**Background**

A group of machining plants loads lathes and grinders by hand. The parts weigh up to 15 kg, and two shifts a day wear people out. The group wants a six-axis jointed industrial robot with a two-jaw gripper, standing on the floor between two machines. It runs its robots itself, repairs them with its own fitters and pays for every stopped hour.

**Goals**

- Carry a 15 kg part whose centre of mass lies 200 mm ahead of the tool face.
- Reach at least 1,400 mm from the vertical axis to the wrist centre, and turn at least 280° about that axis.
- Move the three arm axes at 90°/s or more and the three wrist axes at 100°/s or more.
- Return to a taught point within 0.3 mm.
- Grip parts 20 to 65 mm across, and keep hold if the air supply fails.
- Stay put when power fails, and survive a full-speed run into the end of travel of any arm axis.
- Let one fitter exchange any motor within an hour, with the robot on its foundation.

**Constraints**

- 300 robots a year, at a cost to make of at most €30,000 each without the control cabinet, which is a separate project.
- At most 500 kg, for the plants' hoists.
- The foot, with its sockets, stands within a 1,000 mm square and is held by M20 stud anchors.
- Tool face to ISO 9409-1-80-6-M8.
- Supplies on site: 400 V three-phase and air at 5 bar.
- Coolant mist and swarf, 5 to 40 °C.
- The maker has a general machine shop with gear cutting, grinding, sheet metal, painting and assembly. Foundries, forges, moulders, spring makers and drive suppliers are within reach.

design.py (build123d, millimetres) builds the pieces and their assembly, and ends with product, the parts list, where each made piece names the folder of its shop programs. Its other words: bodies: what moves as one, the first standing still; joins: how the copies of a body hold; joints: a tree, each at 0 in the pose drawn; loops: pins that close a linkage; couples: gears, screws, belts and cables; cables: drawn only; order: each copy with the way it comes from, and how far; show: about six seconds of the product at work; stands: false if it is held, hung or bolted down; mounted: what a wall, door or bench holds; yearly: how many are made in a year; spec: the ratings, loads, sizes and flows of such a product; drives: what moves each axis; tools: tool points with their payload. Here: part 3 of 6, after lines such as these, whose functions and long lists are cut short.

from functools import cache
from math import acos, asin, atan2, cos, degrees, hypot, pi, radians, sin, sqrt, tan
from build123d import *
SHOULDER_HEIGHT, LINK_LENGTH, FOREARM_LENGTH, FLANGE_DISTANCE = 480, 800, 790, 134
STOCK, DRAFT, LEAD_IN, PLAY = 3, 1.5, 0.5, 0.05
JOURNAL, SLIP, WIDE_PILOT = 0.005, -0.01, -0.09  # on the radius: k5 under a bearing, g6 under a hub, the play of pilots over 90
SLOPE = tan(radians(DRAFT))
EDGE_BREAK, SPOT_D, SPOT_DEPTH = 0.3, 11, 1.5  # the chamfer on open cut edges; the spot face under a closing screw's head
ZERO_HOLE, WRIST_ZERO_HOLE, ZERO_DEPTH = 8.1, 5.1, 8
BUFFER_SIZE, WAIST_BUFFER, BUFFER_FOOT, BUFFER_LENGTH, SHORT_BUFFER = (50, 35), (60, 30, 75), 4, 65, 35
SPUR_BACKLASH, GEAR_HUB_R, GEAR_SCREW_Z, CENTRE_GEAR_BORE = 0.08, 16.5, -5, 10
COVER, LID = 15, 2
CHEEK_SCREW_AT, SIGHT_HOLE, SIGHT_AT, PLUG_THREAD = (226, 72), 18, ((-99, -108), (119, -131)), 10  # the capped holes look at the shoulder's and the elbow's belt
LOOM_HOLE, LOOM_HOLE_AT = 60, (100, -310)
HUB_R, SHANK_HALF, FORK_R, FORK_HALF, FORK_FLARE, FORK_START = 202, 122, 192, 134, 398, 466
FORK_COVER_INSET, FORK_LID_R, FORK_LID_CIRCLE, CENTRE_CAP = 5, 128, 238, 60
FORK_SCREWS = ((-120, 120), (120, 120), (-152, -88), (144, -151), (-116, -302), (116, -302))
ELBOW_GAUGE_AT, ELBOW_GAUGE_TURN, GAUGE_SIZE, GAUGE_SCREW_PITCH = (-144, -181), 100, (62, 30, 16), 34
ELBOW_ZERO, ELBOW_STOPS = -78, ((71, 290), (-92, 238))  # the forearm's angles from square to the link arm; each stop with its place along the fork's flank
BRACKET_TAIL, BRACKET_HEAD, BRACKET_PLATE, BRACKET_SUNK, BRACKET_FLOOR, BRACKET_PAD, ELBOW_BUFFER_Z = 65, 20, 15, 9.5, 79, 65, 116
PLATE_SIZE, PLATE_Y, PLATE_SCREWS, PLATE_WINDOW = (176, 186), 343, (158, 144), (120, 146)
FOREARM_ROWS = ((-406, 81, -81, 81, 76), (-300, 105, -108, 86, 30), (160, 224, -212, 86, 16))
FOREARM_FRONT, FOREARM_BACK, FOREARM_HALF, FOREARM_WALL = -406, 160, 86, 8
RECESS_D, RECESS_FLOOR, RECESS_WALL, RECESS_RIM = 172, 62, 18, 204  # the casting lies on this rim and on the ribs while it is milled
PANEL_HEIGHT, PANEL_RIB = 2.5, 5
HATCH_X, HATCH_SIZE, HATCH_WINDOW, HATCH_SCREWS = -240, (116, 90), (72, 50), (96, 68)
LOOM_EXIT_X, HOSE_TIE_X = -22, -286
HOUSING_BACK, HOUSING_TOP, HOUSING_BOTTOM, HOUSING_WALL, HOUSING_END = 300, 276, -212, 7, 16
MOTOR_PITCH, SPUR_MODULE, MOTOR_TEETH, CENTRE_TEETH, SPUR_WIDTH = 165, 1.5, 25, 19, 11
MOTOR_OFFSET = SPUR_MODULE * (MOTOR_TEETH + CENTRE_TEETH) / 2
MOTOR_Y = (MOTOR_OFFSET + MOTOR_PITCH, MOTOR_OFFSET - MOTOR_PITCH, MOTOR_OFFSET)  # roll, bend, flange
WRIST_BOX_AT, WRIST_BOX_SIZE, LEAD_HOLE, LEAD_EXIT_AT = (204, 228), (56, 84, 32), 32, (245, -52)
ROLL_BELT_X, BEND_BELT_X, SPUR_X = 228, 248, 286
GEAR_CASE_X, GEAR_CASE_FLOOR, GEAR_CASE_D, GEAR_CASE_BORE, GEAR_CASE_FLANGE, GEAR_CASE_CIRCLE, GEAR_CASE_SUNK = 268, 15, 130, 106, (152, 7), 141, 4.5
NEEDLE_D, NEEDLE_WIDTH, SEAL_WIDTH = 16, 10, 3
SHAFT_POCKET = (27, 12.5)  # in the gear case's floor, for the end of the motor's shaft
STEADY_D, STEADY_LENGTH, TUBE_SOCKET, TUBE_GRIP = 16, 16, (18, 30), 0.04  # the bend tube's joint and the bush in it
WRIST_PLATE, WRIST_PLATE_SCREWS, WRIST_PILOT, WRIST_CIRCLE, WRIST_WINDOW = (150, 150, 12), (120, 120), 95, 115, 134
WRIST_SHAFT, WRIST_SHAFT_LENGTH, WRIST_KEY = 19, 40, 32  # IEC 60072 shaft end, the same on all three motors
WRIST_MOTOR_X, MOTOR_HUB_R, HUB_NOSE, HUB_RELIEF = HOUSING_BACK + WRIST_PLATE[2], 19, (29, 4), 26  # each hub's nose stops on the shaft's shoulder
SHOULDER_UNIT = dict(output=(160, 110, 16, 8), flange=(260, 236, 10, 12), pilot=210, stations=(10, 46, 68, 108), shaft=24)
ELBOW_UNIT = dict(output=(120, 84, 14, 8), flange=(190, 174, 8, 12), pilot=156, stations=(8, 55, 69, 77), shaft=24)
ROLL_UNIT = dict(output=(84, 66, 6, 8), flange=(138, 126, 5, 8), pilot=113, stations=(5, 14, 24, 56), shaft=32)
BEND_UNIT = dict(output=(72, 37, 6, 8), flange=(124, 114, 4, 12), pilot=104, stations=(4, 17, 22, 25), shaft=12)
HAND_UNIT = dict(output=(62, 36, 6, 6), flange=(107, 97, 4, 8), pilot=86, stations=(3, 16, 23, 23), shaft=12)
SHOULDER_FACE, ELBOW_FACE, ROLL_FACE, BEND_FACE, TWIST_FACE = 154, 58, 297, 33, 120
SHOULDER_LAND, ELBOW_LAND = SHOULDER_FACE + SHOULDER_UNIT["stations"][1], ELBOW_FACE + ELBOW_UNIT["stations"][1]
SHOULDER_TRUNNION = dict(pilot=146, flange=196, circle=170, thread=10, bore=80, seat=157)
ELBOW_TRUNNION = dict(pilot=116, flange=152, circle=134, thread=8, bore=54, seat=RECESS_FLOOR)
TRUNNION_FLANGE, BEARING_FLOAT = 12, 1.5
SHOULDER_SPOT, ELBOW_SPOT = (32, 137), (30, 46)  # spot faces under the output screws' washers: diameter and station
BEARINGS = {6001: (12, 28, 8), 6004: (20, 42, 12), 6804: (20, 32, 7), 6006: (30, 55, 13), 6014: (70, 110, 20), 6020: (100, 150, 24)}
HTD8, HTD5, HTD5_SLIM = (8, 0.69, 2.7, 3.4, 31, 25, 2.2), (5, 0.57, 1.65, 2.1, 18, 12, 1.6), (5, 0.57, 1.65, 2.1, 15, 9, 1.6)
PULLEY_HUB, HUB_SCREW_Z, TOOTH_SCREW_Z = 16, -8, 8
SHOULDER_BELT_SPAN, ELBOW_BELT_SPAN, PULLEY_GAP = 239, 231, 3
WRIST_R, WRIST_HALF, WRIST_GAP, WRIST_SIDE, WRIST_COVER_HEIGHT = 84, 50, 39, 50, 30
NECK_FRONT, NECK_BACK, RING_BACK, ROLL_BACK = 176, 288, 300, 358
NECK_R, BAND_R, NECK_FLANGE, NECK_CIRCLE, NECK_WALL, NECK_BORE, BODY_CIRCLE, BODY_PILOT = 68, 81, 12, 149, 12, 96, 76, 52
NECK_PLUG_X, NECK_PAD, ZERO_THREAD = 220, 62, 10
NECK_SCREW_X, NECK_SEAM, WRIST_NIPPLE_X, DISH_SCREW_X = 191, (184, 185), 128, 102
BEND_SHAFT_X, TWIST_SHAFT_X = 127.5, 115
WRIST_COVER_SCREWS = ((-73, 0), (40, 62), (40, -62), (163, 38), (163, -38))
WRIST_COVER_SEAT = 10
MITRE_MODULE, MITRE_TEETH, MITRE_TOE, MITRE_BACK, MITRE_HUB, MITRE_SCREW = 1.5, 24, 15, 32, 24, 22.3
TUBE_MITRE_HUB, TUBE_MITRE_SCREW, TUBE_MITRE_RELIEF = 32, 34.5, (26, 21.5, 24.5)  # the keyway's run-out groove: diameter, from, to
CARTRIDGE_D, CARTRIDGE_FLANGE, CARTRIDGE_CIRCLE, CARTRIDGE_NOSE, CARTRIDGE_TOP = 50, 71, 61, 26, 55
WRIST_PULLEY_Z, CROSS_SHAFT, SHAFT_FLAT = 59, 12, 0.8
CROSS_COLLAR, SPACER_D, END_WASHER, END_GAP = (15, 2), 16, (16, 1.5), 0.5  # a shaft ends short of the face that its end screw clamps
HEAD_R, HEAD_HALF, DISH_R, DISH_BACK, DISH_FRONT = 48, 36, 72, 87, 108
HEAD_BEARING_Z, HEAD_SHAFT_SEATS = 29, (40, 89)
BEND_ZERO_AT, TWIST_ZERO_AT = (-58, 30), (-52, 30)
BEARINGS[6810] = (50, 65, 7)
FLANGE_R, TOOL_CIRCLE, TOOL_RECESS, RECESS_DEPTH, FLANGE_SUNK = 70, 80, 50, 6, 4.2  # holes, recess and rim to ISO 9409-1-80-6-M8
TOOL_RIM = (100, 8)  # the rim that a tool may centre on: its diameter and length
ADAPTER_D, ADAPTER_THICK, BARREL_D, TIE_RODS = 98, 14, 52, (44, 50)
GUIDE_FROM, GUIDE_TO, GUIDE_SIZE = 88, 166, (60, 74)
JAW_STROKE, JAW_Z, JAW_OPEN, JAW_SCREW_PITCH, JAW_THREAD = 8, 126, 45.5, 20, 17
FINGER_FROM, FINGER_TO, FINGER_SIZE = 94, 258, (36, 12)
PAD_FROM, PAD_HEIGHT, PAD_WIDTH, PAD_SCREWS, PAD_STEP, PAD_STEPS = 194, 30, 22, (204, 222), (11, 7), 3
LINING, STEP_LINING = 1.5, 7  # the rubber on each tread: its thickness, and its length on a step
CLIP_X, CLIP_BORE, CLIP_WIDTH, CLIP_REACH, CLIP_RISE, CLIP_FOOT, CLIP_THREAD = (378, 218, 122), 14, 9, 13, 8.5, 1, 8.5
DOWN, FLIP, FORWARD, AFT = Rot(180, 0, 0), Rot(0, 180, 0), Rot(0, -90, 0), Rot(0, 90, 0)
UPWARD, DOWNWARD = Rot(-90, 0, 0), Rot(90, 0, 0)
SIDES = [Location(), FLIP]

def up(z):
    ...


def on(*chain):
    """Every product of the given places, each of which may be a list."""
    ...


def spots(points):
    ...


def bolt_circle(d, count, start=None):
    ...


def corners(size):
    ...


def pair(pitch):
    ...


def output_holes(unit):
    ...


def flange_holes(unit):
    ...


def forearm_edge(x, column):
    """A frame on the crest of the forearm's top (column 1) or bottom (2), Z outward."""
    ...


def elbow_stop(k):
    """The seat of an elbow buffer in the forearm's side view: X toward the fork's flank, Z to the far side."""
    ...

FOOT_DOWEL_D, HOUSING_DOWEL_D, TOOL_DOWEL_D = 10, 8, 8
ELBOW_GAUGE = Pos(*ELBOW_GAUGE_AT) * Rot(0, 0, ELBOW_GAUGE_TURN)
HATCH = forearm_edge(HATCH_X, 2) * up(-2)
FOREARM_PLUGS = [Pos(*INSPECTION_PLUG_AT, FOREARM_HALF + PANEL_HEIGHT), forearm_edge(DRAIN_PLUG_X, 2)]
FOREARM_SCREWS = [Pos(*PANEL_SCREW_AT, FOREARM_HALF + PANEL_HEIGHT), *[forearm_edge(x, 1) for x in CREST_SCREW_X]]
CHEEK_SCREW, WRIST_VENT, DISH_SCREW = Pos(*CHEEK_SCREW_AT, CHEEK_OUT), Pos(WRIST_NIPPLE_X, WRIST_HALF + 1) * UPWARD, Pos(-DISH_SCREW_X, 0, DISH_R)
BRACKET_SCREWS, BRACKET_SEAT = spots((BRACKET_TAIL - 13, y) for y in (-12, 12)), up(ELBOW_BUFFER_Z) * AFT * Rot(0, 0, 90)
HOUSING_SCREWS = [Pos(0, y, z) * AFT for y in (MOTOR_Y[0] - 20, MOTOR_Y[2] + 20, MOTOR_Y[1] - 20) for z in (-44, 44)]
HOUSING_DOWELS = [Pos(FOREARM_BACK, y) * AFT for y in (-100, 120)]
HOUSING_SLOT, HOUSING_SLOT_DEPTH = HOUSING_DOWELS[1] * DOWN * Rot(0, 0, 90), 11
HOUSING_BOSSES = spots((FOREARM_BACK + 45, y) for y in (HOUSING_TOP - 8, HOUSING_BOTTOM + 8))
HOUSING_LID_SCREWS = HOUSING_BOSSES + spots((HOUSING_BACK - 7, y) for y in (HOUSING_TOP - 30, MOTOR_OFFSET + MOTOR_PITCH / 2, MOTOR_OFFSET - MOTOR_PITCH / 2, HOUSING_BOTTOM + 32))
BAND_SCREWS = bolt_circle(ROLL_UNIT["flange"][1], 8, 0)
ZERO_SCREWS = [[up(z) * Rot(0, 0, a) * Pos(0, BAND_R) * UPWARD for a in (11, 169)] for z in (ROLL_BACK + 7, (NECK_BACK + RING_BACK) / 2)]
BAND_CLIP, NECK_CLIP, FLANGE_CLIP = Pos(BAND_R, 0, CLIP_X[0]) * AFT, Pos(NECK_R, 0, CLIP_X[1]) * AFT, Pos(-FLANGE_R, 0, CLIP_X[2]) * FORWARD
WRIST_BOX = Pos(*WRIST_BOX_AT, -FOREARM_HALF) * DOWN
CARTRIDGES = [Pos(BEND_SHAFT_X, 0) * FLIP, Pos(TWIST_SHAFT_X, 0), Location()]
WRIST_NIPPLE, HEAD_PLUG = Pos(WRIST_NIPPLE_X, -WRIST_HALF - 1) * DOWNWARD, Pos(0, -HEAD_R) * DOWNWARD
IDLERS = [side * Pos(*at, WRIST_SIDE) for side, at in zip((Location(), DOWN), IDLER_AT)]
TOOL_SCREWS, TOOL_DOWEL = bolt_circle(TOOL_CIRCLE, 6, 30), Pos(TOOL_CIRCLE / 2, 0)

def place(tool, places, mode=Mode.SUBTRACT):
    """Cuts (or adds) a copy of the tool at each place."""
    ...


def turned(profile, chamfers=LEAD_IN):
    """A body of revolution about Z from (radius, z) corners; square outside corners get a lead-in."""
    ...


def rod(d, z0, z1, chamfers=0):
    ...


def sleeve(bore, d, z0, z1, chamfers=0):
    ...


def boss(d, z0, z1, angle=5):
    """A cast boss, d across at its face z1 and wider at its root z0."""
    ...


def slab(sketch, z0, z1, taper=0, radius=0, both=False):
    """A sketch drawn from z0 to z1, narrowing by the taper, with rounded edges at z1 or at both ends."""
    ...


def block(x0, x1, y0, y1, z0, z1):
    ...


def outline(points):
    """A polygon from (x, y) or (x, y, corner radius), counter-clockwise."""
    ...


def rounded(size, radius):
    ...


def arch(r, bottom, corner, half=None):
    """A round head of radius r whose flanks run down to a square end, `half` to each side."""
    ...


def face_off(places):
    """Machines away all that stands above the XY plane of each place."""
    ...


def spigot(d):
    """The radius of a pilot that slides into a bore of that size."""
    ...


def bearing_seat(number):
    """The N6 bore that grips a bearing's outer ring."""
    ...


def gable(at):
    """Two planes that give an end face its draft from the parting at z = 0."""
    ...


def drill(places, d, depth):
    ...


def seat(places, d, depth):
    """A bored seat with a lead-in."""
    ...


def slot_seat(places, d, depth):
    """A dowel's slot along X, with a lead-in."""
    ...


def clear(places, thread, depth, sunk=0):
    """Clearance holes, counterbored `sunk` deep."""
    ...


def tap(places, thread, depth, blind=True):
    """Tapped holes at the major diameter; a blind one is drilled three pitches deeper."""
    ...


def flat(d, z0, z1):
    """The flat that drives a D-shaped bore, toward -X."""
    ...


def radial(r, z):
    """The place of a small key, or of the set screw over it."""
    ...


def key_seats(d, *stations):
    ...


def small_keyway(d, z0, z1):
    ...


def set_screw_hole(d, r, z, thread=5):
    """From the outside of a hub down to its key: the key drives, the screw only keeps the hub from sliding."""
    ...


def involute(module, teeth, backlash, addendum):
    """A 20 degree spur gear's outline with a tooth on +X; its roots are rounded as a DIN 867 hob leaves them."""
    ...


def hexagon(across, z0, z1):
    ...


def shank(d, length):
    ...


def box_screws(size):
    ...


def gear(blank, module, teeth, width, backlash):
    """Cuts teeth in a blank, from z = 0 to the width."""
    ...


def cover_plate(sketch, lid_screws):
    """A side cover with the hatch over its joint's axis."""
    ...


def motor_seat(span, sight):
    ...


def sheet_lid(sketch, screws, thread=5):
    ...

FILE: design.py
def fork_cover_outline(notched):
    with BuildSketch() as cover:
        add(arch(FORK_R - FORK_COVER_INSET, FORK_START - LINK_LENGTH + 2, 8, FORK_HALF - FORK_COVER_INSET))
        if notched:
            before = cover.vertices()
            add(ELBOW_GAUGE * outline([(-62, 30), (-36, -19, 12), (36, -19, 12), (62, 30)]), mode=Mode.SUBTRACT)
            new = ShapeList(v for v in cover.vertices() if min((Vector(v) - Vector(w)).length for w in before) > 1)
            fillet(new.sort_by_distance((*ELBOW_GAUGE_AT, 0))[-2:], 8)
    return cover.sketch


def fork_cover(driven):
    with BuildPart() as cover:
        add(cover_plate(fork_cover_outline(driven), bolt_circle(FORK_LID_CIRCLE, 4)))
        clear(on(up(COVER), spots(FORK_SCREWS)), 10, COVER, 5)
        if driven:
            motor_seat(ELBOW_BELT_SPAN, SIGHT_AT[1])
    return cover.part


def make_elbow_drive_cover():
    return fork_cover(True)


def make_elbow_far_cover():
    return fork_cover(False)


@cache
def make_fork_lid():
    with BuildSketch() as disc:
        Circle(FORK_LID_R)
        Circle(CENTRE_CAP / 2, mode=Mode.SUBTRACT)
    return sheet_lid(disc.sketch, bolt_circle(FORK_LID_CIRCLE, 4))


@cache
def make_link_plate():
    return sheet_lid(rounded(PLATE_SIZE, 6), corners(PLATE_SCREWS))


@cache
def make_tie_pad():
    with BuildPart() as pad:
        extrude(rounded((19, 19), 2), amount=2)
        add(block(-5, 5, -5, 5, 2, 6))
        add(block(-6, 6, -2.5, 2.5, 2, 4), mode=Mode.SUBTRACT)
    return pad.part


def stub_axle(size, number, land):
    """The hollow stub axle on a link's far side. Its bearing begins 8 inside the land of the bearing housing."""
    bore, _, width = BEARINGS[number]
    z, back, hole, pilot = size["seat"], size["seat"] + TRUNNION_FLANGE, size["bore"] / 2, spigot(size["pilot"])
    with BuildPart() as trunnion:
        add(turned([(hole, z - 8), (pilot, z - 8), (pilot, z), (size["flange"] / 2, z), (size["flange"] / 2, back), (bore / 2 + 5, back), (bore / 2 + 5, land - 8),
                    (bore / 2 + 2 * JOURNAL, land - 8), (bore / 2 + 2 * JOURNAL, land - 7 + width), (hole, land - 7 + width)], 1))
        clear(on(up(back), bolt_circle(size["circle"], 8)), size["thread"], TRUNNION_FLANGE)
    return trunnion.part


def bearing_housing(unit, number):
    """It takes the reducer's place in the far cheek; z = 0 is its flange's face. The reducer locates the link, so this bearing floats in a G6 bore."""
    _, d, width = BEARINGS[number]
    pilot, rim, bore, end = spigot(unit["pilot"]), unit["flange"][0] / 2, d / 2 - SLIP, width - 8 + BEARING_FLOAT
    with BuildPart() as housing:
        add(turned([(bore, -12), (pilot, -12), (pilot, 0), (rim, 0), (rim, TRUNNION_FLANGE), (d / 2 + 14, TRUNNION_FLANGE), (d / 2 + 14, end + 5),
                    (d / 2 - 6, end + 5), (d / 2 - 6, end), (bore, end)], 1))
        clear(on(up(TRUNNION_FLANGE), flange_holes(unit)), unit["flange"][2], TRUNNION_FLANGE)
    return housing.part


def make_shoulder_trunnion():
    return stub_axle(SHOULDER_TRUNNION, 6020, SHOULDER_LAND)


def make_elbow_trunnion():
    return stub_axle(ELBOW_TRUNNION, 6014, ELBOW_LAND)


def make_shoulder_bearing_housing():
    return bearing_housing(SHOULDER_UNIT, 6020)


def make_elbow_bearing_housing():
    return bearing_housing(ELBOW_UNIT, 6014)


# Forearm: the origin on the elbow axis
def forearm_section(x, top, bottom, half, r):
    fall = half * SLOPE
    return Pos(x, 0) * AFT * outline([(0, bottom), (half, bottom + fall, r), (half, top - fall, r), (0, top), (-half, top - fall, r), (-half, bottom + fall, r)]).face()


def forearm_loft(rows):
    """A fan with flat sides, whose top and bottom fall away from the parting."""
    sections = [forearm_section(*row) for row in rows]
    with BuildPart() as fan:
        loft(sections, ruled=True)
    return fan.part


def forearm_row(x, inset=0):
    a, b = FOREARM_ROWS[:2] if x < FOREARM_ROWS[1][0] else FOREARM_ROWS[1:]
    _, top, bottom, half, r = (p + (q - p) * (x - a[0]) / (b[0] - a[0]) for p, q in zip(a, b))
    return x, top - inset, bottom + inset, half - inset, r - inset


PANEL = ((-298, -74), (-198, -66), (-198, 100), (-298, 72))
PANEL_RIBS = (((-308, -80), (-287, -78), (-296, 0, 200), (-288, 78), (-309, 76), (-318, 0, 200)), ((-228, -30), (-207, -30), (-207, 74), (-228, 74)))


def bracket_outline(grow=0):
    return Pos((BRACKET_TAIL - BRACKET_HEAD) / 2, 0) * rounded((BRACKET_TAIL + BRACKET_HEAD + 2 * grow, BUFFER_SIZE[0] + 2 * grow), 7 + grow)


@cache
def make_stop_bracket():
    """Holds an elbow buffer out where the far beam of the fork meets it; its pocket takes the blow."""
    plate, top = BRACKET_FLOOR + BRACKET_PLATE, ELBOW_BUFFER_Z + BUFFER_SIZE[1] / 2
    with BuildPart() as bracket:
        add(slab(bracket_outline(), BRACKET_FLOOR, top))
        add(block(0, BRACKET_TAIL, -BUFFER_SIZE[0], BUFFER_SIZE[0], plate, top), mode=Mode.SUBTRACT)
        clear(on(up(plate), BRACKET_SCREWS), 10, BRACKET_PLATE, BRACKET_SUNK)
        tap(BRACKET_SEAT, 8, BRACKET_HEAD, blind=False)
    return bracket.part


def bracket_pad():
    """The metal under a bracket's pocket, inside the casting."""
    return slab(bracket_outline(11), FOREARM_HALF, BRACKET_PAD, 10)


def bracket_pocket(k):
    place(slab(bracket_outline(PLAY), BRACKET_FLOOR, FOREARM_HALF + 5), elbow_stop(k))
    tap(on(elbow_stop(k), up(BRACKET_FLOOR), BRACKET_SCREWS), 10, BRACKET_FLOOR - BRACKET_PAD, blind=False)


def forearm_outside():
    with BuildPart() as arm:
        add(forearm_loft([forearm_row(FOREARM_FRONT - 2 * STOCK), FOREARM_ROWS[1], forearm_row(FOREARM_BACK + 2 * STOCK)]))
        face_off(gable([Pos(FOREARM_FRONT - STOCK - 2, 0) * FORWARD, Pos(FOREARM_BACK + STOCK + 2, 0) * AFT]))
        panel = slab(outline(PANEL), FOREARM_HALF - 1, FOREARM_HALF + PANEL_HEIGHT, 20)
        for relief in (panel, *[slab(outline(rib), FOREARM_HALF - 6, FOREARM_HALF + PANEL_RIB, 10) for rib in PANEL_RIBS]):
            add([relief, relief.mirror(Plane.XY)])
        place(slab(bracket_outline(11), 0, FOREARM_HALF + 1, DRAFT), elbow_stop(0), Mode.ADD)
        place(boss(RECESS_RIM, FOREARM_HALF - 3, FOREARM_HALF + PANEL_RIB, 20), SIDES, Mode.ADD)
        place(boss(RECESS_D, FOREARM_HALF + PANEL_RIB + 1, RECESS_FLOOR + STOCK), SIDES)
    return arm.part


FOREARM_END, FOREARM_MOUTH, FOREARM_PORT = 20, 84, 42


def forearm_room():
    with BuildPart() as room:
        add(forearm_loft([forearm_row(x, FOREARM_WALL) for x in (FOREARM_FRONT + FOREARM_END, FOREARM_ROWS[1][0], FOREARM_BACK - FOREARM_END)]))
        place(boss(RECESS_D + 16, FOREARM_HALF, RECESS_FLOOR - RECESS_WALL), SIDES)
        place(bracket_pad(), elbow_stop(0))
        place(boss(44, 0, FOREARM_HALF + 30, 2), SIDES, Mode.ADD)
        place(rod(FOREARM_MOUTH, FOREARM_FRONT - 60, FOREARM_FRONT + 40), AFT, Mode.ADD)
        place(rod(FOREARM_PORT, FOREARM_BACK - 30, FOREARM_BACK + 50), AFT, Mode.ADD)
        place(rod(LOOM_HOLE, -FOREARM_WALL - 6, 35), forearm_edge(LOOM_EXIT_X, 1), Mode.ADD)
        place(slab(rounded(HATCH_WINDOW, 24), -FOREARM_WALL - 6, 35), HATCH, Mode.ADD)
    return room.part


BAND_PILOT = 92

def make_forearm():
    far, front, inside = ELBOW_TRUNNION, Pos(FOREARM_FRONT, 0) * FORWARD, RECESS_FLOOR - RECESS_WALL
    with BuildPart() as arm:
        add(forearm_outside())
        add(forearm_room(), mode=Mode.SUBTRACT)
        face_off([front, Pos(FOREARM_BACK, 0) * AFT])
        place(rod(RECESS_D - 6, RECESS_FLOOR, FOREARM_HALF), SIDES)
        seat(up(RECESS_FLOOR), ELBOW_UNIT["output"][0], RECESS_FLOOR - ELBOW_FACE)
        clear(on(up(ELBOW_FACE), output_holes(ELBOW_UNIT)), ELBOW_UNIT["output"][2], ELBOW_FACE - inside)
        drill(on(up(inside - 1), output_holes(ELBOW_UNIT), DOWN), ELBOW_SPOT[0], ELBOW_SPOT[1] - inside + 1)
        drill(up(FOREARM_HALF) * Rot(0, 0, -ELBOW_ZERO) * ELBOW_GAUGE, ZERO_HOLE, ZERO_DEPTH)
        bracket_pocket(0)
        seat(FLIP * up(RECESS_FLOOR), far["pilot"], RECESS_WALL)
        tap(on(FLIP * up(RECESS_FLOOR), bolt_circle(far["circle"], 8)), far["thread"], RECESS_WALL, blind=False)
        seat(front, BAND_PILOT, 8)
        tap(on(front, BAND_SCREWS), 8, FOREARM_END, blind=False)
        tap(on(Pos(FOREARM_BACK, 0), HOUSING_SCREWS), 10, FOREARM_END, blind=False)
        seat(HOUSING_DOWELS, HOUSING_DOWEL_D, FOREARM_END)
        tap(FOREARM_PLUGS, 16, FOREARM_WALL + PANEL_HEIGHT, blind=False)
        tap(FOREARM_SCREWS, 5, FOREARM_WALL + PANEL_HEIGHT, blind=False)
        place(block(-HATCH_SIZE[0] / 2 - 1, HATCH_SIZE[0] / 2 + 1, -FOREARM_HALF, FOREARM_HALF, 0, 10), HATCH)
        tap(on(HATCH, corners(HATCH_SCREWS)), 5, FOREARM_WALL + 2, blind=False)
    return arm.part


def make_forearm_hatch():
    return sheet_lid(rounded(HATCH_SIZE, 6), corners(HATCH_SCREWS))


HOUSING_RIM, HOUSING_DRAFT = FOREARM_HALF - LID, 1.1


def housing_outline(ends, sides, corner):
    x0, x1, y0, y1 = FOREARM_BACK + ends, HOUSING_BACK - ends, HOUSING_BOTTOM + sides, HOUSING_TOP - sides
    return outline([(x0, y0, corner), (x1, y0, corner), (x1, y1, corner), (x0, y1, corner)])


def housing_outside():
    return slab(housing_outline(-5, -2, 6), HOUSING_RIM + STOCK, -FOREARM_HALF, HOUSING_DRAFT)


def housing_room():
    with BuildPart() as room:
        add(slab(housing_outline(HOUSING_END - 2, HOUSING_WALL - 2, 12), HOUSING_RIM + STOCK, HOUSING_WALL - FOREARM_HALF, DRAFT, 5))
        place(boss(16, -FOREARM_HALF, HOUSING_RIM + STOCK, DRAFT), HOUSING_BOSSES)
        place(bracket_pad(), elbow_stop(1))
    return room.part


HOUSING_SPOT = 13
LEAD_EXIT = Pos(0, HOUSING_BOTTOM - 2, HOUSING_RIM + STOCK) * Rot(HOUSING_DRAFT, 0, 0) * Pos(LEAD_EXIT_AT[0], 0, LEAD_EXIT_AT[1] - HOUSING_RIM - STOCK) * DOWNWARD


def make_motor_housing():
    front, motors = Pos(FOREARM_BACK, 0) * FORWARD, [Pos(HOUSING_BACK, y) * AFT for y in MOTOR_Y]
    with BuildPart() as housing:
        add(housing_outside())
        add(housing_room(), mode=Mode.SUBTRACT)
        face_off([front, motors[0], up(HOUSING_RIM)])
        seat(front, bearing_seat(6006), BEARINGS[6006][2])
        drill(front, 48, HOUSING_END + 4)
        seat(motors[:2], WRIST_WINDOW, HOUSING_END + 8)
        drill(motors[2], GEAR_CASE_FLANGE[0] + 1, GEAR_CASE_FLANGE[1])
        seat(motors[2] * up(-GEAR_CASE_FLANGE[1]), GEAR_CASE_D, HOUSING_END)
        tap(on(motors[2] * up(-GEAR_CASE_FLANGE[1]), bolt_circle(GEAR_CASE_CIRCLE, 4)), 4, HOUSING_END, blind=False)
        tap(on(motors, corners(WRIST_PLATE_SCREWS)), 8, HOUSING_END + 4, blind=False)
        clear(on(Pos(FOREARM_BACK + HOUSING_SPOT + 7, 0), HOUSING_SCREWS), 10, HOUSING_SPOT + 7, 7)
        seat(HOUSING_DOWELS[0] * DOWN, HOUSING_DOWEL_D, HOUSING_END + 4)
        slot_seat(HOUSING_SLOT, HOUSING_DOWEL_D, HOUSING_SLOT_DEPTH)
        tap(on(up(HOUSING_RIM), HOUSING_LID_SCREWS), 5, 10)
        tap(on(WRIST_BOX, box_screws(WRIST_BOX_SIZE)), 5, HOUSING_WALL, blind=False)
        drill([WRIST_BOX, LEAD_EXIT], LEAD_HOLE, HOUSING_WALL + 2)
        bracket_pocket(1)
    return housing.part


def make_housing_lid():
    return sheet_lid(housing_outline(0, -1, 2), HOUSING_LID_SCREWS)


# The three shafts through the forearm: z is the station from the elbow
ROLL_TUBE_FROM = ROLL_FACE + ROLL_UNIT["stations"][3] - FOREARM_LENGTH
ROLL_TUBE_FLOAT = 1  # the rear bearing alone locates the roll tube: its nose slides in the wave generator
ROLL_FLAT_TO = ROLL_TUBE_FROM + ROLL_TUBE_FLOAT
BEND_BEARING_X = NECK_FRONT - 4
BEND_TUBE_FROM, BEND_TUBE_TO = BEND_SHAFT_X + TUBE_MITRE_RELIEF[1] + 1 - FOREARM_LENGTH, BEND_BELT_X + HTD5[4]
NOSE_BEARING_X, NEEDLE_SEAT = TWIST_SHAFT_X - MITRE_BACK - 8, NEEDLE_D - 0.03
ROLL_KEY_X, CENTRE_KEY_X = ROLL_BELT_X + HUB_SCREW_Z, TWIST_SHAFT_X - MITRE_SCREW - FOREARM_LENGTH
BEND_KEY_X = (BEND_SHAFT_X + TUBE_MITRE_SCREW - FOREARM_LENGTH, BEND_BELT_X + HTD5[4] / 2)
STEADY_X = (NOSE_BEARING_X - FOREARM_LENGTH + BEND_TUBE_TO) / 2  # a bush here keeps the centre shaft from whirling at 3000 rpm
TUBE_JOINT_X = STEADY_X + STEADY_LENGTH + TUBE_SOCKET[1]
PULLEY_BEARING_X = ROLL_BELT_X + HTD5[4] - BEARINGS[6804][2]
BEND_JOURNAL_FROM = PULLEY_BEARING_X - BEARING_FLOAT  # the neck bearing alone locates the bend tube: its g6 journal slides in the roll pulley's 6804
UNDERCUT = (9.4, 1.5)  # at the centre gear's shoulder: diameter and width


def make_roll_tube():
    start, end = ROLL_TUBE_FROM - 20, ROLL_BELT_X + 8
    with BuildPart() as tube:
        add(turned([(12, start), (15 + SLIP, start), (15 + SLIP, ROLL_FLAT_TO + 0.1), (16, ROLL_FLAT_TO + 0.1), (16, FOREARM_BACK), (15 + JOURNAL, FOREARM_BACK),
                    (15 + JOURNAL, FOREARM_BACK + 14), (15 + SLIP, FOREARM_BACK + 15), (15 + SLIP, end), (12, end)]))
        flat(30, start, ROLL_FLAT_TO)
        key_seats(30, ROLL_KEY_X)
    return tube.part


def make_bend_tube():
    """The front half. Its socket holds the steady bush against a shoulder, and the rear half's spigot shuts the bush in."""
    front, floor = BEND_BEARING_X + BEARINGS[6004][2] - FOREARM_LENGTH, STEADY_X + STEADY_LENGTH
    with BuildPart() as tube:
        add(turned([(NEEDLE_SEAT / 2, BEND_TUBE_FROM), (10 + SLIP, BEND_TUBE_FROM), (10 + SLIP, front - 13), (10 + JOURNAL, front - 12), (10 + JOURNAL, front), (11, front), (11, TUBE_JOINT_X),
                    (TUBE_SOCKET[0] / 2, TUBE_JOINT_X), (TUBE_SOCKET[0] / 2, floor), (STEADY_D / 2, floor), (STEADY_D / 2, STEADY_X), (7, STEADY_X),
                    (7, BEND_TUBE_FROM + SEAL_WIDTH), (NEEDLE_SEAT / 2, BEND_TUBE_FROM + SEAL_WIDTH)]))
        key_seats(20, BEND_KEY_X[0])
    return tube.part


def make_rear_bend_tube():
    """At its loosest the pressed spigot holds 35 N m, against the brake's 4."""
    r, start = (TUBE_SOCKET[0] + TUBE_GRIP) / 2, STEADY_X + STEADY_LENGTH + END_GAP
    with BuildPart() as tube:
        add(turned([(7, start), (r, start), (r, TUBE_JOINT_X), (11, TUBE_JOINT_X), (11, BEND_JOURNAL_FROM), (10 + SLIP, BEND_JOURNAL_FROM),
                    (10 + SLIP, BEND_TUBE_TO), (7, BEND_TUBE_TO)]))
        key_seats(20, BEND_KEY_X[1])
    return tube.part


def make_centre_shaft():
    """The nose bearing locates it both ways, between its mitre gear and a washer. At the other end a screw clamps the centre gear on a full shoulder."""
    r, stub, start, end = CROSS_SHAFT / 2, CENTRE_GEAR_BORE / 2 + SLIP, NOSE_BEARING_X - FOREARM_LENGTH + 0.2, SPUR_X + SPUR_WIDTH - END_GAP
    with BuildPart() as shaft:
        add(turned([(0, start), (r, start), (r, CENTRE_KEY_X + 9), (r + SLIP, CENTRE_KEY_X + 10), (r + SLIP, GEAR_CASE_X - 2), (r, GEAR_CASE_X - 1),
                    (r, SPUR_X - LEAD_IN), (r - 0.15, SPUR_X), (stub, SPUR_X), (stub, end), (0, end)]))
        add(sleeve(UNDERCUT[0], CROSS_SHAFT, SPUR_X, SPUR_X + UNDERCUT[1]), mode=Mode.SUBTRACT)
        key_seats(CROSS_SHAFT, CENTRE_KEY_X)
        flat(CENTRE_GEAR_BORE, SPUR_X, end)
        tap([up(start) * DOWN, up(end)], 5, 12)
    return shaft.part


def gear_case_blank():
    r, bore, (flange, thick) = spigot(GEAR_CASE_D), GEAR_CASE_BORE / 2, GEAR_CASE_FLANGE
    return turned([(0, GEAR_CASE_X), (r, GEAR_CASE_X), (r, HOUSING_BACK - thick), (flange / 2, HOUSING_BACK - thick), (flange / 2, HOUSING_BACK), (bore, HOUSING_BACK),
                   (bore, GEAR_CASE_X + GEAR_CASE_FLOOR), (0, GEAR_CASE_X + GEAR_CASE_FLOOR)])


def make_gear_case():
    """Keeps the twist's spur pair in semi-fluid grease, away from the belts. The motor's plate, bedded in sealant, is its lid."""
    with BuildPart() as case:
        add(gear_case_blank())
        seat(Pos(0, -MOTOR_OFFSET, GEAR_CASE_X + GEAR_CASE_FLOOR), NEEDLE_SEAT, GEAR_CASE_FLOOR - 1.5)
        drill(Pos(0, -MOTOR_OFFSET, GEAR_CASE_X + 1.5), CROSS_SHAFT + 1, 1.5)
        drill(up(GEAR_CASE_X + GEAR_CASE_FLOOR), *SHAFT_POCKET)
        clear(on(up(HOUSING_BACK), bolt_circle(GEAR_CASE_CIRCLE, 4)), 4, GEAR_CASE_FLANGE[1], GEAR_CASE_SUNK)
    return case.part


def make_centre_gear():
    with BuildPart() as bore:
        add(rod(CENTRE_GEAR_BORE, 0, SPUR_WIDTH))
        flat(CENTRE_GEAR_BORE - 2 * SLIP, 0, SPUR_WIDTH)
    with BuildPart() as wheel:
        extrude(involute(SPUR_MODULE, CENTRE_TEETH, SPUR_BACKLASH, SPUR_MODULE), amount=SPUR_WIDTH, dir=(0, 0, 1))
        add(bore.part, mode=Mode.SUBTRACT)
    return wheel.part


GEAR_HUB = WRIST_MOTOR_X - SPUR_X - SPUR_WIDTH


def motor_gear_blank():
    with BuildPart() as blank:
        add([rod(SPUR_MODULE * (MOTOR_TEETH + 2), 0, SPUR_WIDTH), rod(2 * GEAR_HUB_R, HUB_NOSE[1] - GEAR_HUB, 2, LEAD_IN), rod(HUB_NOSE[0], -GEAR_HUB, 0, LEAD_IN)])
        seat(up(-GEAR_HUB) * DOWN, WRIST_SHAFT, GEAR_HUB + SPUR_WIDTH)
    return blank.part


def make_motor_gear():
    with BuildPart() as wheel:
        add(gear(motor_gear_blank(), SPUR_MODULE, MOTOR_TEETH, SPUR_WIDTH, SPUR_BACKLASH))
        small_keyway(WRIST_SHAFT, -GEAR_HUB, SPUR_WIDTH)
        set_screw_hole(WRIST_SHAFT, GEAR_HUB_R, GEAR_SCREW_Z, 4)
    return wheel.part


# Roll joint: z is the station from the wrist centre
BAND_BACK = FOREARM_LENGTH + FOREARM_FRONT
BAND_SUNK = 14


def make_rear_band():
    middle, pilot = (ROLL_BACK + BAND_BACK) / 2, spigot(ROLL_UNIT["pilot"])
    with BuildPart() as band:
        add(turned([(40, ROLL_BACK - 4), (pilot, ROLL_BACK - 4), (pilot, ROLL_BACK), (BAND_R, ROLL_BACK), (BAND_R, middle - 1), (BAND_R - 1, middle - 1), (BAND_R - 1, middle + 1),
                    (BAND_R, middle + 1), (BAND_R, BAND_BACK), (spigot(BAND_PILOT), BAND_BACK), (spigot(BAND_PILOT), BAND_BACK + 6), (40, BAND_BACK + 6)]))
        clear(on(up(ROLL_BACK - 4) * DOWN, BAND_SCREWS), 8, BAND_BACK - ROLL_BACK + 4, BAND_SUNK + 4)
        tap(on(up(ROLL_BACK) * DOWN, flange_holes(ROLL_UNIT)), 5, 11)
        tap(ZERO_SCREWS[0], 6, ZERO_THREAD)
        tap(BAND_CLIP, 4, CLIP_THREAD)
    return band.part


def make_roll_housing():
    land, pilot, rim = ROLL_FACE + ROLL_UNIT["stations"][2], ROLL_UNIT["pilot"] / 2, ROLL_UNIT["flange"][0] / 2
    with BuildPart() as housing:
        add(turned([(rim, RING_BACK + 1), (BAND_R - 0.5, RING_BACK + 1), (BAND_R - 0.5, ROLL_BACK), (pilot, ROLL_BACK), (pilot, land), (rim, land)]))
        clear(on(up(ROLL_BACK), flange_holes(ROLL_UNIT)), 5, ROLL_BACK - land)
    return housing.part


def make_front_band():
    pilot = spigot(NECK_BORE)
    with BuildPart() as band:
        add(turned([(20, NECK_BACK - 4), (pilot, NECK_BACK - 4), (pilot, NECK_BACK), (BAND_R, NECK_BACK), (BAND_R, RING_BACK), (ROLL_UNIT["output"][0] / 2, RING_BACK),
                    (ROLL_UNIT["output"][0] / 2, ROLL_FACE), (20, ROLL_FACE)]))
        clear(on(up(ROLL_FACE), output_holes(ROLL_UNIT)), 6, ROLL_FACE - NECK_BACK + 4)
        tap(on(up(RING_BACK), bolt_circle(NECK_CIRCLE, 8, 0)), 5, RING_BACK - NECK_BACK, blind=False)
        tap(ZERO_SCREWS[1], 6, ZERO_THREAD)
    return band.part


SCALLOP_D, SCALLOP_CIRCLE, NECK_PAD_LENGTH = 20, 159, 34


def make_wrist_neck():
    d, width = bearing_seat(6004), BEARINGS[6004][2]
    floor, flange = NECK_FRONT + NECK_WALL, NECK_BACK - NECK_FLANGE
    with BuildPart() as neck:
        add(turned([(d / 2, BEND_BEARING_X), (BODY_PILOT / 2 - 0.02, BEND_BEARING_X), (BODY_PILOT / 2 - 0.02, NECK_FRONT), (NECK_R, NECK_FRONT), (NECK_R, flange - 26),
                    (BAND_R - 1, flange), (BAND_R - 1, NECK_BACK), (NECK_BORE / 2, NECK_BACK), (NECK_BORE / 2, floor), (d / 2 - 3, floor),
                    (d / 2 - 3, BEND_BEARING_X + width), (d / 2, BEND_BEARING_X + width)]))
        place(rod(SCALLOP_D, NECK_FRONT, flange), bolt_circle(SCALLOP_CIRCLE, 8, 0))
        clear(on(up(NECK_BACK), bolt_circle(NECK_CIRCLE, 8, 0)), 5, NECK_FLANGE)
        clear(on(up(floor), bolt_circle(BODY_CIRCLE, 4)), 8, NECK_WALL)
        place(block(-NECK_PAD_LENGTH / 2, NECK_PAD_LENGTH / 2, -50, 50, 0, 20), radial(NECK_PAD, NECK_PLUG_X))
        tap(radial(NECK_PAD, NECK_PLUG_X), 16, 16, blind=False)
        tap(radial(NECK_R, NECK_SCREW_X), 6, ZERO_THREAD)
        tap(NECK_CLIP, 4, CLIP_THREAD)
        add(sleeve(2 * NECK_R - 1, 2 * NECK_R + 1, *NECK_SEAM), mode=Mode.SUBTRACT)
    return neck.part


# Wrist body, covers and head: the origin in the wrist centre
def wrist_outline(inset, back, corner):
    with BuildSketch() as side:
        Circle(WRIST_R - inset)
        with Locations((back / 2, 0)):
            Rectangle(back, 2 * (WRIST_HALF - inset))
        fillet([v for v in side.vertices() if 0 < v.X < WRIST_R], 28 + inset)
        fillet(side.vertices().group_by(Axis.X)[-1], corner)
    return side.sketch


def wrist_outside():
    with BuildPart() as wrist:
        add(slab(wrist_outline(-1, NECK_FRONT + STOCK + 1, 3), 0, WRIST_SIDE + STOCK, DRAFT))
        mirror(about=Plane.XY)
    return wrist.part


def wrist_gap():
    """The room that the head swings in."""
    nose, reach = (HEAD_R + 5) / cos(radians(25)), WRIST_R + 30
    flank = nose + reach * tan(radians(25))
    with BuildPart() as gap:
        add(slab(outline([(-reach, -reach), (flank, -reach), (nose, 0, 20), (flank, reach), (-reach, reach)]), 0, WRIST_GAP, DRAFT))
        mirror(about=Plane.XY)
    return gap.part


# Sealed bearings and a lip seal in the bend tube close the mitre gears' rooms, which are packed with grease
GEAR_ROOM = (82, 160, 56, 72)  # from, to, height, width


def wrist_room():
    x0, x1, height, width = GEAR_ROOM
    with BuildPart() as room:
        add(slab(outline([(x0, -height / 2, 8), (x0 + 30, 10 - WRIST_HALF, 20), (x1, 10 - WRIST_HALF, 8), (x1, WRIST_HALF - 10, 8), (x0 + 30, WRIST_HALF - 10, 20), (x0, height / 2, 8)]), 0, width / 2, DRAFT, 4))
        mirror(about=Plane.XY)
        place(boss(CARTRIDGE_D - 12, 0, WRIST_SIDE + 30, 2), CARTRIDGES[:2], Mode.ADD)
    return room.part


def make_wrist_body():
    back, cheek = Pos(NECK_FRONT, 0) * AFT, WRIST_SIDE - WRIST_GAP
    with BuildPart() as wrist:
        add(wrist_outside())
        add([wrist_gap(), wrist_room()], mode=Mode.SUBTRACT)
        face_off([back, *on(SIDES, up(WRIST_SIDE))])
        seat(on(CARTRIDGES, up(WRIST_SIDE)), CARTRIDGE_D, cheek + 5)
        tap(on(CARTRIDGES, up(WRIST_SIDE), bolt_circle(CARTRIDGE_CIRCLE, 4)), 4, cheek + 4, blind=False)
        seat(FLIP * up(WRIST_SIDE), BEND_UNIT["pilot"], cheek)
        tap(on(FLIP * up(WRIST_SIDE), flange_holes(BEND_UNIT)), 4, cheek, blind=False)
        tap(on(spots(WRIST_COVER_SCREWS[:3]), SIDES, up(WRIST_SIDE)), 6, cheek, blind=False)
        tap(on(spots(WRIST_COVER_SCREWS[3:]), SIDES, up(WRIST_SIDE)), 6, 14)
        tap(IDLERS, 6, 12)
        tap(WRIST_NIPPLE, 6, 12, blind=False)
        drill(WRIST_VENT, SPOT_D, SPOT_DEPTH)
        tap(WRIST_VENT, 5, 12, blind=False)
        drill(Pos(*BEND_ZERO_AT, WRIST_SIDE), WRIST_ZERO_HOLE, cheek)
        seat(back, BODY_PILOT, NECK_FRONT - BEND_BEARING_X + 0.1)
        drill(back, 40, 20)
        drill(Pos(NOSE_BEARING_X + 12, 0) * AFT, bearing_seat(6001), 12)
        drill(Pos(NOSE_BEARING_X, 0) * AFT, 22, 18)
        tap(on(back, bolt_circle(BODY_CIRCLE, 4)), 8, 18, blind=False)
    return wrist.part


def cover_dome(inset, low):
    """The wrist cover's outside, or its room: a flat ridge along the belt, falling away to the round rim."""
    top, ridge = WRIST_COVER_HEIGHT - inset, WRIST_HALF - 4 - inset / 3
    with BuildPart() as dome:
        add(slab(wrist_outline(inset, NECK_FRONT - 1 - inset, 10), low, top, 3))
        face_off([Pos(0, i * ridge, top) * Rot(-i * 29, 0, 0) for i in (-1, 1)] + [Pos(20 - WRIST_R + inset / 3, 0, top) * Rot(0, -35, 0)])
    return dome.part


NAME_PANEL, NAME_PANEL_X = (90, 46), 97


def wrist_cover_outside():
    with BuildPart() as cover:
        add(cover_dome(0, -STOCK))
        place(slab(rounded(NAME_PANEL, 4), WRIST_COVER_HEIGHT + 1, WRIST_COVER_HEIGHT - 1, 20), Pos(NAME_PANEL_X, 0))
    return cover.part


def wrist_cover_room():
    with BuildPart() as room:
        add(cover_dome(4.5, -STOCK))
        place(boss(19, WRIST_COVER_HEIGHT, -STOCK - 1, 3), spots(WRIST_COVER_SCREWS))
    return room.part


@cache
def make_wrist_cover():
    with BuildPart() as cover:
        add(wrist_cover_outside())
        add(wrist_cover_room(), mode=Mode.SUBTRACT)
        face_off(DOWN)
        clear(on(up(WRIST_COVER_HEIGHT), spots(WRIST_COVER_SCREWS)), 6, WRIST_COVER_HEIGHT, WRIST_COVER_HEIGHT - WRIST_COVER_SEAT)
    return cover.part


CROSS_BEARINGS, CROSS_KEYS = (MITRE_BACK, WRIST_PULLEY_Z - CROSS_COLLAR[1] - BEARINGS[6001][2]), (MITRE_SCREW, WRIST_PULLEY_Z + HTD5_SLIM[4] / 2)


@cache
def make_cartridge():
    """Carries a cross shaft in two bearings; z is measured from the wrist's middle plane."""
    r, bore, (low, high) = CARTRIDGE_D / 2 - 0.005, bearing_seat(6001) / 2, CROSS_BEARINGS
    with BuildPart() as cartridge:
        add(turned([(bore + 2, CARTRIDGE_NOSE), (r, CARTRIDGE_NOSE), (r, WRIST_SIDE), (CARTRIDGE_FLANGE / 2, WRIST_SIDE), (CARTRIDGE_FLANGE / 2, CARTRIDGE_TOP), (20, CARTRIDGE_TOP),
                    (20, high + 8), (bore, high + 8), (bore, high), (bore - 2, high), (bore - 2, low + 8), (bore, low + 8), (bore, low), (bore + 2, low)]))
        clear(on(up(CARTRIDGE_TOP), bolt_circle(CARTRIDGE_CIRCLE, 4)), 4, CARTRIDGE_TOP - WRIST_SIDE)
    return cartridge.part


@cache
def make_cross_shaft():
    """Its end screw clamps mitre gear, inner rings and spacer against the collar; the cartridge's two shoulders then locate it both ways."""
    r, collar, start, end = CROSS_SHAFT / 2, CROSS_COLLAR[0] / 2, MITRE_TOE + END_GAP, WRIST_PULLEY_Z + HTD5_SLIM[4]
    under = WRIST_PULLEY_Z - CROSS_COLLAR[1]
    with BuildPart() as shaft:
        add(turned([(0, start), (r + SLIP, start), (r + SLIP, MITRE_BACK), (r + JOURNAL, MITRE_BACK + 1), (r + JOURNAL, under), (collar, under), (collar, WRIST_PULLEY_Z),
                    (r + SLIP, WRIST_PULLEY_Z), (r + SLIP, end), (0, end)], 0.3))
        key_seats(CROSS_SHAFT, *CROSS_KEYS)
        tap(up(start) * DOWN, 4, 12)
    return shaft.part


@cache
def make_bearing_spacer():
    """As long as the web between the cartridge's two seats."""
    return sleeve(CROSS_SHAFT + 0.1, SPACER_D, CROSS_BEARINGS[0] + BEARINGS[6001][2], CROSS_BEARINGS[1], 0.2)


def make_head_shaft():
    (low, high), r, end = HEAD_SHAFT_SEATS, CROSS_SHAFT / 2, TWIST_FACE - 14.5
    with BuildPart() as shaft:
        add(turned([(0, 15), (r + SLIP, 15), (r + SLIP, low - 1), (r + JOURNAL, low), (r + JOURNAL, low + 8), (r + 1.5, low + 8), (r + 1.5, high), (r + JOURNAL, high),
                    (r + JOURNAL, high + 8), (r + SLIP, high + 9), (r + SLIP, end), (0, end)]))
        key_seats(CROSS_SHAFT, MITRE_SCREW)
        flat(CROSS_SHAFT, high + 8, end)
    return shaft.part


def mitre_wheel(bore, hub, back, nose):
    """A straight mitre gear: the apex of its cones at the origin, its hub toward +Z."""
    m, pitch = MITRE_MODULE, MITRE_MODULE * MITRE_TEETH / 2
    cone = lambda height, share=1: ((pitch + height / sqrt(2)) * share, (pitch - height / sqrt(2)) * share)
    flank = [(-1.25 * m, 0.36 * m), (0, 0.83 * m), (1.2 * m, 1.4 * m)]
    gap = [(h, -w) for h, w in flank] + flank[::-1]
    with BuildPart() as space:
        loft([Face(Wire.make_polygon([(cone(h, s)[0], w * s, cone(h, s)[1]) for h, w in gap])) for s in (0.7, 1.05)], ruled=True)
    with BuildPart() as gear:
        heel = cone(-1.6 * m)
        share = MITRE_TOE / heel[1]
        toe = cone(-1.6 * m, share)
        add(turned([(bore / 2, toe[1]), toe, cone(m, share), cone(m), heel, (hub / 2, heel[1]), (hub / 2, back - 1), (nose / 2, back - 1), (nose / 2, back), (bore / 2, back)], 0))
        place(space.part, [Rot(0, 0, 360 * (k + 0.25) / MITRE_TEETH) for k in range(MITRE_TEETH)])
    return gear.part


@cache
def make_mitre_gear():
    with BuildPart() as gear:
        add(mitre_wheel(CROSS_SHAFT, MITRE_HUB, MITRE_BACK, SPACER_D))
        small_keyway(CROSS_SHAFT, 0, MITRE_BACK)
        set_screw_hole(CROSS_SHAFT, MITRE_HUB / 2, MITRE_SCREW)
    return gear.part


def make_tube_mitre_gear():
    """Tube and keyway end in the hub; only the centre shaft passes under the teeth."""
    back = BEND_BEARING_X - BEND_SHAFT_X
    with BuildPart() as gear:
        add(mitre_wheel(14, TUBE_MITRE_HUB, back, 26))
        drill(up(back), 20, back - TUBE_MITRE_RELIEF[1])
        add(rod(*TUBE_MITRE_RELIEF), mode=Mode.SUBTRACT)
        small_keyway(20, TUBE_MITRE_RELIEF[1], back)
        set_screw_hole(20, TUBE_MITRE_HUB / 2, TUBE_MITRE_SCREW)
    return gear.part


def head_casting():
    with BuildPart() as dish:
        place(turned([(0, DISH_BACK - 2), (DISH_R - 15, DISH_BACK - 2), (DISH_R, DISH_BACK + 10), (DISH_R, DISH_FRONT + 5), (0, DISH_FRONT + 5)], 0), FORWARD, Mode.ADD)
        face_off(gable([FORWARD * up(DISH_FRONT + 4), AFT * up(1.5 - DISH_BACK)]))
    with BuildPart() as head:
        add(slab(Rot(0, 0, -90) * arch(HEAD_R, -DISH_BACK - 6, 2), 0, HEAD_HALF + 2, DRAFT))
        mirror(about=Plane.XY)
        add(dish.part)
    return head.part


def head_core():
    with BuildPart() as core:
        add(boss(HEAD_ROOM - 12, STOCK - HEAD_FLOOR, HEAD_HALF + 40, DRAFT))
        place(turned([(0, 0), (10.5, 0), (10.5, DISH_FRONT - 8), (49, DISH_FRONT - 8), (49, DISH_FRONT + 35), (0, DISH_FRONT + 35)], 0), FORWARD, Mode.ADD)
    return core.part


HEAD_ROOM, HEAD_FLOOR = 61, 28


def make_wrist_head():
    land = TWIST_FACE - HAND_UNIT["stations"][2]
    with BuildPart() as head:
        add(head_casting())
        face_off(FORWARD * up(DISH_FRONT))
        place(block(2 - DISH_BACK, 60, -60, 60, HEAD_HALF, HEAD_HALF + 5), [Location(), DOWN])
        seat(up(HEAD_HALF), bearing_seat(6810), HEAD_HALF - HEAD_BEARING_Z)
        drill(up(HEAD_HALF), HEAD_ROOM, HEAD_HALF + HEAD_FLOOR)
        seat(FLIP * up(HEAD_HALF), BEND_UNIT["output"][0], HEAD_HALF - BEND_FACE)
        clear(on(FLIP * up(BEND_FACE), output_holes(BEND_UNIT)), 6, BEND_FACE - HEAD_FLOOR)
        seat(FORWARD * up(DISH_FRONT), HAND_UNIT["flange"][0], DISH_FRONT - land)
        seat(FORWARD * up(land), bearing_seat(6001), land - HEAD_SHAFT_SEATS[0])
        drill(FORWARD * up(HEAD_SHAFT_SEATS[0]), MITRE_HUB + 1, 14)
        tap(on(FORWARD * up(land), flange_holes(HAND_UNIT)), 4, 10)
        tap(HEAD_PLUG, 6, HEAD_R - HEAD_ROOM / 2 + 1, blind=False)
        tap(DISH_SCREW, 5, PLUG_THREAD)
        drill(Pos(*BEND_ZERO_AT, HEAD_HALF), WRIST_ZERO_HOLE, ZERO_DEPTH)
        drill(FORWARD * Pos(*TWIST_ZERO_AT, DISH_FRONT), WRIST_ZERO_HOLE, ZERO_DEPTH)
    return head.part


def make_tool_flange():
    back, recess = DISH_FRONT + 1, FLANGE_DISTANCE - RECESS_DEPTH
    rim, shoulder = TOOL_RIM[0] / 2, FLANGE_DISTANCE - TOOL_RIM[1]
    with BuildPart() as flange:
        add(turned([(0, TWIST_FACE), (HAND_UNIT["output"][0] / 2, TWIST_FACE), (HAND_UNIT["output"][0] / 2, TWIST_FACE - 2), (FLANGE_R - 6, TWIST_FACE - 2), (FLANGE_R - 6, back),
                    (FLANGE_R, back), (FLANGE_R, shoulder), (rim, shoulder), (rim, FLANGE_DISTANCE), (TOOL_RECESS / 2, FLANGE_DISTANCE), (TOOL_RECESS / 2, recess), (0, recess)]))
        clear(on(up(recess), output_holes(HAND_UNIT)), 6, recess - TWIST_FACE, FLANGE_SUNK)
        drill(Pos(*TWIST_ZERO_AT, FLANGE_DISTANCE), WRIST_ZERO_HOLE, FLANGE_DISTANCE - TWIST_FACE + 2)
        tap(on(up(FLANGE_DISTANCE), TOOL_SCREWS), 8, FLANGE_DISTANCE - TWIST_FACE + 2, blind=False)
        seat(up(FLANGE_DISTANCE) * TOOL_DOWEL, TOOL_DOWEL_D, FLANGE_DISTANCE - TWIST_FACE + 2)
        tap(FLANGE_CLIP, 4, CLIP_THREAD)
    return flange.part


# Gripper: z from the tool flange, the jaws move along Y
def make_gripper_adapter():
    with BuildPart() as adapter:
        add(turned([(0, 1 - RECESS_DEPTH), (TOOL_RECESS / 2 - 0.02, 1 - RECESS_DEPTH), (TOOL_RECESS / 2 - 0.02, 0), (ADAPTER_D / 2, 0), (ADAPTER_D / 2, ADAPTER_THICK), (BARREL_D / 2, ADAPTER_THICK),
                    (BARREL_D / 2, ADAPTER_THICK - 2), (0, ADAPTER_THICK - 2)]))
        clear(on(up(ADAPTER_THICK), TOOL_SCREWS), 8, ADAPTER_THICK)
        tap(on(up(ADAPTER_THICK), corners(TIE_RODS)), 6, ADAPTER_THICK, blind=False)
        slot_seat(up(ADAPTER_THICK) * TOOL_DOWEL, TOOL_DOWEL_D, ADAPTER_THICK)
    return adapter.part


DOG_SIZE, SWITCH_SIZE, FINGER_TOP, JAW_X, TIE_ROD_LENGTH = (22, 46, 15), (22, 44, 20), JAW_OPEN + FINGER_SIZE[1], 7, 100
FLAG_THICK, SWITCH_GAP = 3, 1

SWITCH_AT, SWITCH_SCREWS = Pos(JAW_X, FINGER_TOP + FLAG_THICK + SWITCH_GAP, 64) * UPWARD, spots([(0, 6), (0, 16)])
GUIDE_SLOT, GUIDE_STRIP = (-19, 99, 160), (30, 8)  # the slot's place and ends, and the size of the cover strip
PORT_Z, CHECK_SIZE, CHECK_BACK, CHECK_PORTS, PORT_THREAD, FITTING = 98, (34, 32, 22), 7, pair(16), 6, (10, 8)
CHECK_AT = radial(GUIDE_SIZE[0] / 2, PORT_Z)
GRIPPER_PORTS, HOSE_PORTS = on(CHECK_AT, CHECK_PORTS), [Pos(-CHECK_SIZE[0] / 2, -CHECK_SIZE[1] / 2, share * CHECK_SIZE[2]) * DOWNWARD for share in (0.25, 0.75)]


def make_gripper_body():
    half, side, (y, *ends) = SWITCH_SIZE[0] / 2, GUIDE_SIZE[0] / 2, GUIDE_SLOT
    with BuildPart() as body:
        add(rod(BARREL_D - 0.04, ADAPTER_THICK - 2, GUIDE_FROM + 1, LEAD_IN))
        add(slab(rounded(GUIDE_SIZE, 3), GUIDE_FROM, GUIDE_TO))
        place(block(-half, half, 0, SWITCH_SIZE[1] / 2, -46, 0), SWITCH_AT, Mode.ADD)
        add(block(side - 2, side, y - 1.5, y + 1.5, *ends), mode=Mode.SUBTRACT)
        place(slab(rounded(GUIDE_STRIP[::-1], 2), 0, 2), Pos(side, 0, PORT_Z) * AFT, Mode.ADD)
        tap(GRIPPER_PORTS, 5, PORT_THREAD + 2, blind=False)
        add(block(-14 - PLAY, 14 + PLAY, -50, 50, JAW_Z - 17 - PLAY, JAW_Z + 17 + PLAY), mode=Mode.SUBTRACT)
        clear(on(up(GUIDE_TO), corners(TIE_RODS)), 6, GUIDE_TO - GUIDE_FROM, GUIDE_TO - TIE_ROD_LENGTH - 2)
        tap(on(SWITCH_AT, SWITCH_SCREWS), 4, 10, blind=False)
    return body.part


def make_check_valve():
    """Both lines' checks in one block: pressure in either hose drives a piston between them, which lifts the other line's check and lets that side exhaust."""
    with BuildPart() as valve:
        add(slab(Pos(-CHECK_BACK, 0) * rounded(CHECK_SIZE, 2), 0, CHECK_SIZE[2]))
        place(sleeve(6.1, FITTING[0], -1, FITTING[1], LEAD_IN), HOSE_PORTS, Mode.ADD)
        clear(on(up(CHECK_SIZE[2]), CHECK_PORTS), 5, CHECK_SIZE[2])  # its checks, piston, drillings and seals are left out
    return valve.part


@cache
def make_banjo_bolt():
    length = CHECK_SIZE[2] + PORT_THREAD
    with BuildPart() as bolt:
        add([turned([*shank(5, length), (0, 0)], 0), hexagon(8, 0, 4)])
        drill(up(-length) * DOWN, 2.5, length - 8)
        drill(radial(2.5, -CHECK_SIZE[2] / 2), 2, 5)
    return bolt.part


@cache
def make_hose_clip():
    ring = Pos(CLIP_REACH, 0, CLIP_RISE) * UPWARD
    with BuildPart() as clip:
        add(block(-CLIP_WIDTH / 2, CLIP_REACH, -CLIP_WIDTH / 2, CLIP_WIDTH / 2, 0, CLIP_FOOT))
        place(sleeve(CLIP_BORE, 2 * CLIP_RISE - 0.4, -CLIP_WIDTH / 2, CLIP_WIDTH / 2), ring, Mode.ADD)
        clear(up(CLIP_FOOT), 4, CLIP_FOOT)
    return clip.part


@cache
def make_gripper_jaw():
    with BuildPart() as jaw:
        add(block(PLAY, 14, -26, JAW_OPEN, JAW_Z - 17, JAW_Z + 17))
        tap(on(FINGER_SCREWS, up(JAW_OPEN)), 6, JAW_THREAD, blind=False)
    return jaw.part


FINGER_SCREWS = [Pos(JAW_X, 0, JAW_Z + i * JAW_SCREW_PITCH / 2) * UPWARD for i in (-1, 1)]
PAD_HOLES = [Pos(0, 0, z) * UPWARD for z in PAD_SCREWS]


@cache
def make_finger():
    width, thick = FINGER_SIZE
    with BuildPart() as finger:
        place(slab(rounded((width, FINGER_TO - FINGER_FROM), 3), JAW_OPEN, JAW_OPEN + thick), up((FINGER_FROM + FINGER_TO) / 2) * UPWARD, Mode.ADD)
        clear(on(FINGER_SCREWS, up(JAW_OPEN + thick)), 6, thick)
        clear(on(PAD_HOLES, up(JAW_OPEN + thick)), 5, thick, 4)
    return finger.part


# Each tread's front end: x is the station, y the distance from the tool's axis
TREADS = [(FINGER_TO - PAD_STEP[0] * (PAD_STEPS - k), JAW_OPEN - PAD_HEIGHT + LINING + PAD_STEP[1] * k) for k in range(PAD_STEPS + 1)]


def pad_outline():
    """Steps for work of several sizes."""
    steps = [corner for x, y in TREADS[:-1] for corner in ((x, y), (x, y + PAD_STEP[1], 3.2))]
    return outline([(PAD_FROM, TREADS[0][1]), *steps, TREADS[-1], (FINGER_TO, JAW_OPEN), (PAD_FROM, JAW_OPEN)])


@cache
def make_finger_pad():
    with BuildPart() as pad:
        place(slab(pad_outline(), -PAD_WIDTH / 2, PAD_WIDTH / 2), FORWARD, Mode.ADD)
        tap(on(PAD_HOLES, up(JAW_OPEN)), 5, 13)
    return pad.part


def lining(length):
    with BuildPart() as rubber:
        with BuildSketch():
            Rectangle(PAD_WIDTH, length, align=(Align.CENTER, Align.MAX))
        extrude(amount=LINING)
    return rubber.part


@cache
def make_pad_lining():
    return lining(TREADS[0][0] - PAD_FROM)


@cache
def make_step_lining():
    return lining(STEP_LINING)


def make_jaw_switch():
    """Its face lies under its nose, and looks along the jaw's travel."""
    with BuildPart() as switch:
        extrude(rounded(SWITCH_SIZE, 2), amount=SWITCH_SIZE[2])
        clear(on(up(SWITCH_SIZE[2]), SWITCH_SCREWS), 4, SWITCH_SIZE[2], 3)
    return switch.part


def make_switch_dog():
    """It sits on the upper finger. Its flag is 1 from the switch's face with the jaws open and 9 with them shut and empty; a gripped part holds it between."""
    (width, length, height), base, front = DOG_SIZE, FINGER_TOP, JAW_Z + 18
    back, tip = front - length, SWITCH_AT.position.Z + 2
    side = outline([(tip, base), (front, base), (front, base + height, 2), (back, base + height, 2), (back, base + FLAG_THICK, 5.5), (tip, base + FLAG_THICK)])
    with BuildPart() as dog:
        place(slab(side, -width / 2, width / 2), Pos(JAW_X, 0) * FORWARD, Mode.ADD)
        clear(on(FINGER_SCREWS, up(base + DOG_SIZE[2])), 6, DOG_SIZE[2], 6)
    return dog.part


# Where the drives sit
def trunnion_screws(size):
    return on(up(size["seat"] + TRUNNION_FLANGE), bolt_circle(size["circle"], 8))
